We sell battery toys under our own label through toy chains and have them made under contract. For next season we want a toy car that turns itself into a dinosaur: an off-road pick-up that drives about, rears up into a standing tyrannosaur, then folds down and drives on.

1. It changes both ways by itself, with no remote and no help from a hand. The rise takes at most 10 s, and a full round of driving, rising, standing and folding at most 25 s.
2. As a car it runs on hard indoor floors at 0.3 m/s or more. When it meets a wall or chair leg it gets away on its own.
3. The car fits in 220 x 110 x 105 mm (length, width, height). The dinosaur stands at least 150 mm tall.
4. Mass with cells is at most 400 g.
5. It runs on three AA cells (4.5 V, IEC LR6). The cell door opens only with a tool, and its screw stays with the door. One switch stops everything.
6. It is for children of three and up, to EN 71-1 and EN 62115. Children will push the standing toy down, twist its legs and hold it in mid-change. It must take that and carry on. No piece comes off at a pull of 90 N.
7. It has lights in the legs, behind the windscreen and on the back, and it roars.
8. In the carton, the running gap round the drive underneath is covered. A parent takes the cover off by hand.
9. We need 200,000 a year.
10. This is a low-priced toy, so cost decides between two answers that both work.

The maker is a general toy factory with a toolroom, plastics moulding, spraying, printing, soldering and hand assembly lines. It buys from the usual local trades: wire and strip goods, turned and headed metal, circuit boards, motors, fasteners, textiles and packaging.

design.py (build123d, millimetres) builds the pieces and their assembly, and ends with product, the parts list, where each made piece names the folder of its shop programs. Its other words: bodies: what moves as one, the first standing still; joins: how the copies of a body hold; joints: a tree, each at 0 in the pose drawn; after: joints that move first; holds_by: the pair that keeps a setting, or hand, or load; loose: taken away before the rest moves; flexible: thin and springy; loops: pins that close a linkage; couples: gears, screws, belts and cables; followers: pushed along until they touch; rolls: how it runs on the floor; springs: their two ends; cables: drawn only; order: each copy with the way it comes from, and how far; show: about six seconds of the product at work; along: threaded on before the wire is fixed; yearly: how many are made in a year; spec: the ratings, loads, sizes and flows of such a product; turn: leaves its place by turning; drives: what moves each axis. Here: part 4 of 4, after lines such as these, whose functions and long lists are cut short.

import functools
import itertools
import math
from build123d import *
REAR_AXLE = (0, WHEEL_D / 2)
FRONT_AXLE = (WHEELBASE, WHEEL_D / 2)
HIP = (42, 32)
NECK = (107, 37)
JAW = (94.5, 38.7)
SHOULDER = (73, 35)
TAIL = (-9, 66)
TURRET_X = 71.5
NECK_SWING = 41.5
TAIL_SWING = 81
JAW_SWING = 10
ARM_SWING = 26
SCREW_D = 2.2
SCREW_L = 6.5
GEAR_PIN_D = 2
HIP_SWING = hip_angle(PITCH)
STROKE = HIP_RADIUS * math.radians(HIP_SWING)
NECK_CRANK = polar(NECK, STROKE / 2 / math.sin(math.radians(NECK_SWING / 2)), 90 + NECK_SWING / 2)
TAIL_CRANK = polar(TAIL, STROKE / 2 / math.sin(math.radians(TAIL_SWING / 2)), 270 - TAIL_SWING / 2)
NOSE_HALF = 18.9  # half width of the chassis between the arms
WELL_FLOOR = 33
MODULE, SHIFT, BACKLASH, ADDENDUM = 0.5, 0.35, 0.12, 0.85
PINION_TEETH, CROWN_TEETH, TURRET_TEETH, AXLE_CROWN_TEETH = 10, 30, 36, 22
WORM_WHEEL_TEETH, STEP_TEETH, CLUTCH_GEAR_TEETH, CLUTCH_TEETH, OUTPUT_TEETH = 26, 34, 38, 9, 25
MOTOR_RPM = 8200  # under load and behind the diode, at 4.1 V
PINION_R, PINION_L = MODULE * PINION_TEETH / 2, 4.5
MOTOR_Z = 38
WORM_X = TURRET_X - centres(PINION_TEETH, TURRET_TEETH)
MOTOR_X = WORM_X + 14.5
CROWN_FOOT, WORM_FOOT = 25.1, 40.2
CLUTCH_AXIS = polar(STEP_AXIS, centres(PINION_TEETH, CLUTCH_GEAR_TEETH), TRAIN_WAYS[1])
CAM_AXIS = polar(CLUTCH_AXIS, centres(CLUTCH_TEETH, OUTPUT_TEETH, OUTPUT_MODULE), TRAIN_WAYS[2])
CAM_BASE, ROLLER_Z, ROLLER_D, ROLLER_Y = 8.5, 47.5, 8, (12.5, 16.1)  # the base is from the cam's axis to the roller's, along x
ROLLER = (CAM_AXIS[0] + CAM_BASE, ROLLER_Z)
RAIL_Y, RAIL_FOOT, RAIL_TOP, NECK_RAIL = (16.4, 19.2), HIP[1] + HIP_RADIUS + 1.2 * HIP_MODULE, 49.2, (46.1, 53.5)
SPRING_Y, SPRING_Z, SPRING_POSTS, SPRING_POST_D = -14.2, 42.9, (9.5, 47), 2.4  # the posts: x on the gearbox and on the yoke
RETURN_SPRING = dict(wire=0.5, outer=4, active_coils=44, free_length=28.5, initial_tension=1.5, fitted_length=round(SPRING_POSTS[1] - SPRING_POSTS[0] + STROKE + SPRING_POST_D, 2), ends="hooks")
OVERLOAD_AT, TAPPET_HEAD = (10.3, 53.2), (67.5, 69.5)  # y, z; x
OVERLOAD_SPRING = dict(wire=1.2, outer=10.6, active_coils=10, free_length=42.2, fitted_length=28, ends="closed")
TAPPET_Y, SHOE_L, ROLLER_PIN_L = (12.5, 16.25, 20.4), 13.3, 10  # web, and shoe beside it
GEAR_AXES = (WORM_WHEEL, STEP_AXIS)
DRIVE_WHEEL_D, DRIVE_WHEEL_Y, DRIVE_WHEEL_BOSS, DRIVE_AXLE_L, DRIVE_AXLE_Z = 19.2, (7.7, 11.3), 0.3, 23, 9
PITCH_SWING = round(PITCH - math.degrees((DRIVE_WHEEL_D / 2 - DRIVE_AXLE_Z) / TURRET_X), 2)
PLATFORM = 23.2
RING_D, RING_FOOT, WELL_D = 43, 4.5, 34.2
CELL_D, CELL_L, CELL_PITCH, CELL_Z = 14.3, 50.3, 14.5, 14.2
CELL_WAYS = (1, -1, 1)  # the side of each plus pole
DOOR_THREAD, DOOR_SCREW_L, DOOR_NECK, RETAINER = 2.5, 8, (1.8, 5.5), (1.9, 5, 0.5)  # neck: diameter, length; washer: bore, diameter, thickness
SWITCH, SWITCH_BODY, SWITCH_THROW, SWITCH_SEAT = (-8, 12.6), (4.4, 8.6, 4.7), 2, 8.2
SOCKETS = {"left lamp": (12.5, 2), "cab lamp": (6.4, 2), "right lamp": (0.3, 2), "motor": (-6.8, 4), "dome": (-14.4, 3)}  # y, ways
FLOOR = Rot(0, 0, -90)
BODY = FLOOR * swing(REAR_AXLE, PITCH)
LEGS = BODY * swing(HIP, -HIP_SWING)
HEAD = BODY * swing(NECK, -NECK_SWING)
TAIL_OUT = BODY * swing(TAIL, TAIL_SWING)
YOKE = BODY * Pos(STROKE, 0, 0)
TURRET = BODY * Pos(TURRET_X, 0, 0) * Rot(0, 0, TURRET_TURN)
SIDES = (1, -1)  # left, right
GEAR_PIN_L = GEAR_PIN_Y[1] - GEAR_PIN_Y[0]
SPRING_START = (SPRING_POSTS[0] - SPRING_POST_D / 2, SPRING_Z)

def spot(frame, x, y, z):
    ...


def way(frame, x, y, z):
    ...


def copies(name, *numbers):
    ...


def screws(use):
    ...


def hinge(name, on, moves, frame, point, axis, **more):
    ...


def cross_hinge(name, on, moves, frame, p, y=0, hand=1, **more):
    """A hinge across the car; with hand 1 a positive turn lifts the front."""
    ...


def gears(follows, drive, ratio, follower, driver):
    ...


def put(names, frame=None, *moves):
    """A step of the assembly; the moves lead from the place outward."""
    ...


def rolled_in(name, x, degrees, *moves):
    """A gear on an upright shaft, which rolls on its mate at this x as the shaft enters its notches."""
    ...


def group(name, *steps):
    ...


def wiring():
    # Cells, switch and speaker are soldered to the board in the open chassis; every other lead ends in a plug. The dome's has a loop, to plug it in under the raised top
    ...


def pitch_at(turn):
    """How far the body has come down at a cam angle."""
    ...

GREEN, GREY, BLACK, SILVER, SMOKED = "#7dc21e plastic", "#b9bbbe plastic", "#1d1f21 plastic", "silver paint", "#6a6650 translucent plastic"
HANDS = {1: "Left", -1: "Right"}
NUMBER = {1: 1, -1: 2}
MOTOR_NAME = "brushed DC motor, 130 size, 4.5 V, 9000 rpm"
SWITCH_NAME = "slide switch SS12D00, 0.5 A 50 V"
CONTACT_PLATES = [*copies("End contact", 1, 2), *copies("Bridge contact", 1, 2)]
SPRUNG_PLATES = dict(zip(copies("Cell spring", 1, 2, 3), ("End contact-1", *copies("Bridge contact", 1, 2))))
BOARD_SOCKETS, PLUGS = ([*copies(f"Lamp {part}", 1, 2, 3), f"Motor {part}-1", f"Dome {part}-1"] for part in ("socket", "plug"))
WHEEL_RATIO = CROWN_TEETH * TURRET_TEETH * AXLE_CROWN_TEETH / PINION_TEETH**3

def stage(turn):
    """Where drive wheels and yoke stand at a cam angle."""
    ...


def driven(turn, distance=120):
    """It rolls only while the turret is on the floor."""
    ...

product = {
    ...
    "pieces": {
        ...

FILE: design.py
        "Motor shaft": {"bought": MOTOR_NAME, "material": "mild steel S235", "finish": "steel", "grams": 0.85},
        "Motor capacitor": {"bought": "ceramic disc capacitor 100 nF 50 V", "finish": "#c8823c plastic", "grams": 0.1},
        "Switch": {"bought": SWITCH_NAME, "finish": "steel", "grams": 0.4},
        "Switch lever": {"bought": SWITCH_NAME, "finish": BLACK, "grams": 0.05},
        "Speaker": {"bought": "speaker 27 mm, 32 ohm 0.5 W", "finish": BLACK, "grams": 4},
        "Cell": {"bought": "CELL AA", "grams": 23},
        "Thigh lamp": {"bought": "LED 3", "finish": "blue"},
        "Cab lamp": {"bought": "LED 3", "finish": "blue"},
        "Screw": {"bought": f"TAPPING {SCREW_D}x{SCREW_L}"},
        "Door screw": {"bought": f"captive pan head screw M{DOOR_THREAD}x{DOOR_SCREW_L}, necked", "material": "mild steel S235", "finish": "zinc steel", "grams": 0.45,
                       "threads": [{"male": True, "d": DOOR_THREAD, "pitch": 0.45, "from": [0, 0, -DOOR_NECK[1]], "to": [0, 0, -DOOR_SCREW_L]}]},
        "Screw retainer": {"bought": f"nylon push-on retaining washer M{DOOR_THREAD}", "material": "PA6", "finish": "white plastic", "grams": 0.01, "flexible": True},
        "Door nut": {"bought": f"ISO4032 M{DOOR_THREAD}"},
        **{f"{use} {part}": {"bought": f"JST SH {part}, {ways} ways, 1 A", "finish": "white plastic", "grams": 0.03 * ways}
           for use, (_, ways) in (("Lamp", SOCKETS["cab lamp"]), ("Motor", SOCKETS["motor"]), ("Dome", SOCKETS["dome"])) for part in ("socket", "plug")},
        "Hip washer": {"bought": "ISO7089 M3"},
        "Gear pin": {"bought": f"ISO2338 {GEAR_PIN_D}x{GEAR_PIN_L}"},
        "Roller pin": {"bought": f"ISO2338 {GEAR_PIN_D}x{ROLLER_PIN_L}"},
    },
    "bodies": {
        "sleeve": ["Axle sleeve-1"],
        "chassis": ["Lower chassis-1", "Upper chassis-1", "Rear deck-1", "Tail lamp-1", "Battery door-1", "Switch-1", "Speaker-1", "Sound board-1", "Left gearbox half-1", "Right gearbox half-1",
                    "Motor-1", "Motor capacitor-1", "Return spring-1", *CONTACT_PLATES, *copies("Cell spring", 1, 2, 3), *copies("Cell", 1, 2, 3), *copies("Gear pin", 1, 2), *BOARD_SOCKETS, *PLUGS,
                    "Door screw-1", "Screw retainer-1", "Door nut-1", *(screw for use in ("gearbox", "board", "chassis", "deck") for screw in screws(use))],
        "rear wheels": ["Rear axle-1", *copies("Tyre", 3, 4), *copies("Wheel hub", 3, 4)],
        "transit ring": ["Transit ring-1"],
        "slider": ["Switch lever-1", "Switch knob-1"],
        "rotor": ["Motor shaft-1", "Pinion-1"],
        "worm": ["Worm shaft-1", "Crown gear-1", "Worm-1"],
        "turret shaft": ["Turret shaft-1", "Turret gear-1", "Pinion-2"],
        "turret": ["Turret cage-1", "Turret disc-1", *screws("turret")],
        "drive wheels": ["Drive axle-1", "Axle crown-1", *copies("Drive wheel", 1, 2), *copies("Drive tyre", 1, 2)],
        "worm wheel": ["Worm wheel-1"],
        "step gear": ["Step gear-1"],
        # The clutch's gear and pinion turn as one until the cam is blocked; then the dogs ride over each other
        "clutch": ["Clutch pin-1", "Clutch gear-1", "Clutch pinion-1", "Clutch spring-1"],
        "cam": ["Cam shaft-1", "Output gear-1", "Cam-1"],
        "yoke": ["Yoke-1", "Overload spring-1"],
        "tappet": ["Tappet-1", "Roller pin-1"],
        "roller": ["Roller-1"],
        # Hubs and legs turn as one until a hand forces a leg; then it rides over the hub's dogs
        "legs": ["Hip shaft-1", *screws("hips"), *(f"{hand} {name}-1" for hand in HANDS.values() for name in ("leg", "claw", "thigh window")),
                 *(copy for name in ("Hip hub", "Hip spring", "Hip washer", "Thigh lamp", "Wheel carrier") for copy in copies(name, 1, 2))],
        **{f"{HANDS[s].lower()} wheel": [f"{name}-{NUMBER[s]}" for name in ("Tyre", "Wheel hub", "Stub axle")] for s in SIDES},
        **{f"{HANDS[s].lower()} arm": [f"{HANDS[s]} arm-1", f"Arm collar-{NUMBER[s]}"] for s in SIDES},
        "head": ["Cab-1", "Windscreen-1", "Roof rack-1", "Palate-1", "Cab lamp-1", *copies("Neck pin", 1, 2), *screws("rack"), *screws("palate")],
        "jaw": ["Jaw-1"],
        "tail": ["Tail-1", "Dome-1", "Wire cover-1", "Dome board-1", "Tail pin-1", "Crank pin-1", *screws("cover")],
    },
    "joins": [
        *([f"Tyre-{k}", f"Wheel hub-{k}", "press"] for k in (1, 2, 3, 4)),
        *([f"Drive tyre-{k}", f"Drive wheel-{k}", "press"] for k in (1, 2)),
        *([hub, "Rear axle-1", "press"] for hub in copies("Wheel hub", 3, 4)),
        *([plate, "Lower chassis-1", "press"] for plate in CONTACT_PLATES),
        ["Lower chassis-1", "Door nut-1", "stake"],
        *([spring, plate, "solder"] for spring, plate in SPRUNG_PLATES.items()),
        *([socket, "Sound board-1", "solder"] for socket in BOARD_SOCKETS),
        *([inner, socket, "press"] for inner, socket in zip(PLUGS, BOARD_SOCKETS)),
        *([unit, "Lower chassis-1", "glue"] for unit in ("Switch-1", "Speaker-1")),
        ["Motor capacitor-1", "Motor-1", "solder"],
        ["Switch knob-1", "Switch lever-1", "press"],
        ["Pinion-1", "Motor shaft-1", "press"],
        *([gear, "Worm shaft-1", "press"] for gear in ("Crown gear-1", "Worm-1")),
        *([gear, "Turret shaft-1", "press"] for gear in ("Turret gear-1", "Pinion-2")),
        ["Clutch pinion-1", "Clutch pin-1", "press"],
        *([gear, "Cam shaft-1", "press"] for gear in ("Output gear-1", "Cam-1")),
        ["Roller pin-1", "Tappet-1", "press"],
        *([gear, "Drive axle-1", "press"] for gear in ("Axle crown-1", *copies("Drive wheel", 1, 2))),
        *(joined for s, hand in HANDS.items() for joined in (
            [f"{hand} claw-1", f"{hand} leg-1", "glue"], [f"{hand} thigh window-1", f"{hand} leg-1", "snap"], [f"Thigh lamp-{NUMBER[s]}", f"{hand} leg-1", "glue"],
            [f"Wheel carrier-{NUMBER[s]}", f"{hand} leg-1", "snap"], [f"Wheel hub-{NUMBER[s]}", f"Stub axle-{NUMBER[s]}", "press"], [f"Arm collar-{NUMBER[s]}", f"{hand} arm-1", "glue"])),
        ["Windscreen-1", "Cab-1", "glue"],
        ["Cab lamp-1", "Palate-1", "glue"],
        *([copy, "Palate-1", "press"] for copy in copies("Neck pin", 1, 2)),
        *([pin, "Tail-1", "press"] for pin in ("Tail pin-1", "Crank pin-1")),
        ["Dome board-1", "Tail-1", "glue"],
        ["Dome-1", "Tail-1", "snap"],
    ],
    "joints": [
        # The pitch is not free: the front wheels stand on the floor, so it follows the hips, and it ends where the drive wheels land
        cross_hinge("pitch", "sleeve", "chassis", FLOOR, REAR_AXLE, hand=-1, range=[0, PITCH_SWING], after=stage(180), holds_by="load"),
        cross_hinge("rear wheels", "sleeve", "rear wheels", FLOOR, REAR_AXLE, hand=-1),
        {"name": "transit ring", "type": "slide", "on": "chassis", "moves": "transit ring", "at": spot(BODY, TURRET_X, 0, RING_FOOT), "axis": way(BODY, 0, 0, -1), "range": [0, 8], "loose": True},
        {"name": "switch", "type": "slide", "on": "chassis", "moves": "slider", "at": spot(BODY, *SWITCH, SWITCH_SEAT), "axis": way(BODY, 0, -1, 0), "range": [0, SWITCH_THROW], "holds_by": ["Switch lever-1", "Switch-1"]},
        hinge("motor", "chassis", "rotor", BODY, (MOTOR_X, 0, MOTOR_Z), (1, 0, 0)),
        hinge("worm", "chassis", "worm", BODY, (WORM_X, 0, WORM_FOOT), (0, 0, 1)),
        hinge("turret shaft", "chassis", "turret shaft", BODY, (TURRET_X, 0, PLATFORM), (0, 0, 1)),
        hinge("turret", "chassis", "turret", BODY, (TURRET_X, 0, PLATFORM - 1), (0, 0, 1)),
        hinge("drive wheels", "turret", "drive wheels", TURRET, (0, 0, DRIVE_AXLE_Z), (0, -1, 0)),
        *(cross_hinge(name, "chassis", name, BODY, p) for name, p in zip(("worm wheel", "step gear", "clutch", "cam"), (*GEAR_AXES, CLUTCH_AXIS, CAM_AXIS))),
        {"name": "yoke", "type": "slide", "on": "chassis", "moves": "yoke", "at": spot(BODY, HIP[0], 0, SPRING_Z), "axis": way(BODY, -1, 0, 0), "range": [0, STROKE]},
        {"name": "tappet", "type": "slide", "on": "yoke", "moves": "tappet", "at": spot(YOKE, ROLLER[0], sum(RAIL_Y) / 2, ROLLER_Z), "axis": way(BODY, 1, 0, 0), "range": [0, STROKE], "after": stage(180)},
        cross_hinge("roller", "tappet", "roller", YOKE, ROLLER, sum(ROLLER_Y) / 2),
        cross_hinge("hips", "chassis", "legs", BODY, HIP, range=[0, HIP_SWING]),
        cross_hinge("neck", "chassis", "head", BODY, NECK, range=[0, NECK_SWING]),
        cross_hinge("jaw", "head", "jaw", HEAD, JAW, range=[0, JAW_SWING]),
        cross_hinge("tail", "chassis", "tail", BODY, TAIL, hand=-1, range=[0, TAIL_SWING]),
        *(cross_hinge(f"{hand.lower()} shoulder", "chassis", f"{hand.lower()} arm", BODY, SHOULDER, s * NOSE_HALF, range=[0, ARM_SWING]) for s, hand in HANDS.items()),
        *(cross_hinge(f"{hand.lower()} wheel", "legs", f"{hand.lower()} wheel", LEGS, FRONT_AXLE, s * (WELL_FLOOR + 4), hand=-1) for s, hand in HANDS.items()),
    ],
    "couples": [
        # The motor leads; the train is listed from the wheels back. The first ratio holds while the turret stands still: it is a differential. The wheels' one axle
        # keeps it straight while they grip; against an obstacle they spin, and the pinion carries the turret round until they pull another way
        gears("turret shaft", "drive wheels", AXLE_CROWN_TEETH / PINION_TEETH, "Pinion-2", "Axle crown-1"),
        gears("worm", "turret shaft", -TURRET_TEETH / PINION_TEETH, "Crown gear-1", "Turret gear-1"),
        gears("motor", "worm", CROWN_TEETH / PINION_TEETH, "Pinion-1", "Crown gear-1"),
        gears("worm wheel", "worm", -1 / WORM_WHEEL_TEETH, "Worm wheel-1", "Worm-1"),
        gears("step gear", "worm wheel", -PINION_TEETH / STEP_TEETH, "Step gear-1", "Worm wheel-1"),
        gears("clutch", "step gear", -PINION_TEETH / CLUTCH_GEAR_TEETH, "Clutch gear-1", "Step gear-1"),
        gears("cam", "clutch", -CLUTCH_TEETH / OUTPUT_TEETH, "Output gear-1", "Clutch pinion-1"),
        gears("hips", "yoke", HIP_SWING / STROKE, "Hip hub-1", "Yoke-1"),
    ],
    "loops": [{"type": "slot", "between": ["yoke", body], "at": spot(frame, p[0], 0, p[1]), "axis": way(BODY, 0, 1, 0), "along": way(BODY, 0, 0, 1)}
              for body, frame, p in (("head", HEAD, NECK_CRANK), ("tail", TAIL_OUT, TAIL_CRANK))],
    "followers": [
        {"joint": "yoke", "between": ["Roller-1", "Cam-1"], "toward": 1},
        {"joint": "jaw", "between": ["Jaw-1", "Lower chassis-1"], "toward": -1},
        *({"joint": f"{hand.lower()} shoulder", "between": [f"{hand} arm-1", f"{hand} leg-1"], "toward": -1} for hand in HANDS.values()),
    ],
    "springs": [{"copy": "Return spring-1", "from": ["chassis", spot(BODY, SPRING_START[0], SPRING_Y, SPRING_START[1])],
                 "to": ["yoke", spot(BODY, SPRING_START[0] + RETURN_SPRING["fitted_length"], SPRING_Y, SPRING_START[1])]},
                {"copy": "Overload spring-1", "from": ["tappet", spot(YOKE, TAPPET_HEAD[1], *OVERLOAD_AT)], "to": ["yoke", spot(YOKE, TAPPET_HEAD[1] + OVERLOAD_SPRING["fitted_length"], *OVERLOAD_AT)]}],
    # The road wheels run free; the turret's wheels push, and any way round, not only ahead
    "rolls": {"along": [0, -1, 0], "wheels": [["rear wheels", "Tyre-3"], ["left wheel", "Tyre-1"], ["right wheel", "Tyre-2"]]},
    # One motor: 1 mN m at its best efficiency and 3 at stall; the spur stages pass 0.9 each. It drives the lift too. Dry, at a friction of 0.28, the yoke needs 31 N
    # with its return spring, and the cam 0.17 N m; the train passes 9%, so the motor gives 0.7 mN m for it (0.3 greased, 1.5 at a friction of 0.4).
    # Spring and weight bring the yoke back
    "drives": [
        {"joint": "drive wheels", "by": ["Motor-1", "Motor shaft-1"], "rated": 0.015, "peak": 0.05, "speed": round(6 * MOTOR_RPM / WHEEL_RATIO)},
    ],
    # One rail: 4.5 V from three AA cells in series, 0.45 A running and 1.1 A with the motor stalled. A MOSFET on the sound board (3 A) lies in its minus wire and stops everything; the slide switch feeds its gate, with 1 mA.
    # On the sound board it passes a diode against reversed cells and a resettable fuse (0.75 A). From there, a pair each:
    # motor (4-way plug; flywheel diode, capacitor and a fuse of its own, which holds 0.35 A and trips at 0.75, under the stall's 0.95); speaker (transistor Q1; 32 ohm, so 0.3 W with fresh cells);
    # cab lamp and both thigh lamps (2-way plugs, 180 ohm each, through neck and hips); dome board (3-way plug, through the tail's hinge).
    "cables": wiring(),
    "order": [
        put("Lower chassis-1"),
        put("Door nut-1", BODY, (0, 0, 30)),
        put("Axle sleeve-1", BODY, (0, 74, 0)),

        *(step for (spring, plate), s in zip(SPRUNG_PLATES.items(), CELL_WAYS) for step in (group(plate, put(plate), put(spring, BODY, (0, 8 * s, 0))), put(f"@{plate}", BODY, (0, 0, -30)))),
        put("End contact-2", BODY, (0, 0, -30)),
        put(["Switch-1", "Switch lever-1"], BODY, (0, 0, 50)),
        put("Switch knob-1", BODY, (0, 0, -10)),
        put("Speaker-1", BODY, (0, 0, 30)),
        group("board", put("Sound board-1"), put(BOARD_SOCKETS, BODY, (0, 0, 10))),
        put("@board", BODY, (0, 0, 30)),
        put(screws("board"), BODY, (0, 0, 30)),
        # Every gear is pressed on its shaft at the bench, with the shaft's other end on an anvil; the turret's pinion until it is flush.
        group("drive axle", put("Drive axle-1"), put("Axle crown-1", TURRET, (0, 15, 0)),
              *(put(f"{name}-{NUMBER[s]}", TURRET, (0, 6 * s, 0)) for name in ("Drive wheel", "Drive tyre") for s in SIDES)),
        group("turret", put("Turret shaft-1"), put("Turret gear-1", BODY, (0, 0, 12)), put("Turret cage-1", BODY, (0, 0, -25)), put("Pinion-2", BODY, (0, 0, -20)),
              put("@drive axle", BODY, (0, 0, -20)), put("Turret disc-1", BODY, (0, 0, -15)), put(screws("turret"), BODY, (0, 0, -15))),
        group("motor", put(["Motor-1", "Motor shaft-1"]), put("Pinion-1", BODY, (-10, 0, 0)), put("Motor capacitor-1", BODY, (0, 0, 6))),
        group("worm", put("Worm shaft-1"), put("Crown gear-1", BODY, (0, 0, -15)), put("Worm-1", BODY, (0, 0, 15))),
        group("cam shaft", put("Cam shaft-1"), put("Output gear-1", BODY, (0, -22, 0))),
        group("clutch", put("Clutch pin-1"), *(put(f"Clutch {name}-1", BODY, (0, -22, 0)) for name in ("spring", "gear", "pinion"))),
        group("gearbox", put("Right gearbox half-1"), put(copies("Gear pin", 1, 2), BODY, (0, 30, 0)), put("@motor", BODY, (0, 30, 0)),
              rolled_in("@worm", WORM_X + MODULE * CROWN_TEETH / 2, -9, (-4, 0, 0), (0, 35, 0)), rolled_in("@turret", WORM_X + PINION_R, 7.5, (1.5, 0, 0), (0, 35, 0)),
              *(put(names, BODY, (0, 30, 0)) for names in ("@cam shaft", "@clutch", "Worm wheel-1", "Step gear-1", "Left gearbox half-1", screws("gearbox"), "Cam-1")),
              put("Hip shaft-1", BODY, (0, 50, 0)), *(put(f"Hip hub-{NUMBER[s]}", BODY, (0, 20 * s, 0)) for s in SIDES)),
        put("@gearbox", BODY, (0, 0, 55)),
        *(step for s, hand in HANDS.items() for k in [NUMBER[s]] for step in (
            put(f"{hand} arm-1", BODY, (0, 20 * s, 0)),
            put(f"Arm collar-{k}", BODY, (0, -2.4 * s, 0), (0, 0, 30)),
            group(f"{hand} front wheel", put(f"Wheel carrier-{k}"), put(f"Stub axle-{k}", BODY, (0, -15 * s, 0)), put(f"Tyre-{k}", BODY, (0, 15 * s, 0)), put(f"Wheel hub-{k}", BODY, (0, 10 * s, 0))),
            group(f"{hand} leg", put(f"{hand} leg-1"), put(f"{hand} claw-1", LEGS, (15, 15 * s, 5)), put(f"Thigh lamp-{k}", LEGS, (0, -20 * s, 0)), put(f"@{hand} front wheel", LEGS, (0, 25 * s, 0))),
            put(f"@{hand} leg", LEGS, (0, 30 * s, 0)),
            *(put(copy, LEGS, (0, 20 * s, 0)) for copy in (f"Hip spring-{k}", f"Hip washer-{k}", screws("hips")[k - 1])),
            put(f"{hand} thigh window-1", LEGS, (0, 15 * s, 0)))),
        put(PLUGS[:-1], BODY, (0, 0, 30)),
        # The lift is timed by its stops: with the legs down on their lugs and the cam's lobe forward, the yoke drops in at one tooth only.
        group("tappet", put("Tappet-1"), put("Roller pin-1", BODY, (0, -15, 0)), put("Roller-1", BODY, (0, -10, 0))),
        group("yoke", put("Yoke-1"), put("@tappet", BODY, (0, 0, -25)) | {"turn": {"at": spot(YOKE, TAPPET_HEAD[0], TAPPET_Y[1], 0), "axis": way(BODY, 0, 0, 1), "angle": 10}},
              put("Overload spring-1", BODY, (0, 0, -20))),
        put("@yoke", BODY, (0, 0, 30)),
        put("Return spring-1", BODY, (0, 0, 30)),
        group("mouth", put("Palate-1"), put("Jaw-1", HEAD, (0, 0, 6), (-6, 0, 0), (-1, 0, -2), (0, 0, -30)) | {"turn": {"at": spot(HEAD, JAW[0], 0, JAW[1]), "axis": way(HEAD, 0, 1, 0), "angle": 20}}),
        put("@mouth", BODY, (50, 0, 0)),
        put(copies("Neck pin", 1, 2), BODY, (0, 60, 0)),
        put("Cab lamp-1", HEAD, (0, 0, 15)),
        put("Tail lamp-1", BODY, (0, 0, 12), (-20, 0, 0)),
        group("tail", put("Tail-1"), put("Crank pin-1", BODY, (0, 50, 0)), put("Dome board-1", TAIL_OUT, (0, 0, 20)), put("Dome-1", TAIL_OUT, (0, 0, 20)),
              put("Wire cover-1", TAIL_OUT, (0, 0, -20)), put(screws("cover"), TAIL_OUT, (0, 0, -25))),
        group("top", put("Rear deck-1"), put("@tail", BODY, (0, 0, 25)), put("Tail pin-1", BODY, (0, 62, 0)), put("Upper chassis-1", BODY, (0, 0, -40)), put(screws("deck"), BODY, (0, 0, 20))),
        put(PLUGS[-1], BODY, (0, 0, 5.5), (2, 4, 0), (0, 0, 40)),
        put("@top", BODY, (0, 0, 50)),
        put(screws("chassis"), BODY, (0, 0, -35)),
        group("cab", put("Cab-1"), put("Windscreen-1", HEAD, (20, 0, 20)), put("Roof rack-1", HEAD, (0, 0, 10)), put(screws("rack"), HEAD, (0, 0, -55))),
        put("@cab", HEAD, (0, 0, 55)),
        put(screws("palate"), HEAD, (0, 0, -45)),
        put("Rear axle-1", BODY, (0, 80, 0)),
        *(step for s, hand in HANDS.items() for k in [NUMBER[s] + 2] for step in (
            group(f"{hand} rear wheel", put(f"Tyre-{k}"), put(f"Wheel hub-{k}", BODY, (0, 10 * s, 0))), put(f"@{hand} rear wheel", BODY, (0, 25 * s, 0)))),
        # With the legs down, the middle cell and the door pass beside the legs' tabs.
        put("Cell-2", BODY, (0, 0, -10), (CELL_PITCH, 0, 0), (0, 0, -20)),
        *(put(cell, BODY, (0, 0, -25)) for cell in copies("Cell", 1, 3)),
        put("Screw retainer-1", BODY, (0, 0, -10)),
        put("Battery door-1", BODY, (-2, 0, 0), (0, 0, -9), (-85, 0, 0)),
        put("Door screw-1", BODY, (0, 0, -12)),
        put("Transit ring-1", BODY, (0, 0, -12)),
    ],
    "show": [{"light": True, "seconds": 0.5},
             *({"move": stage(turn) | {"pitch": pitch_at(turn), "roll": driven(turn)}, "seconds": 0.08, "steady": True} for turn in range(5, 361, 5))],
    # The mass, with cells, is an estimate.
    "spec": {"grams": 395, "volts": 4.5, "use": "toy"},
}
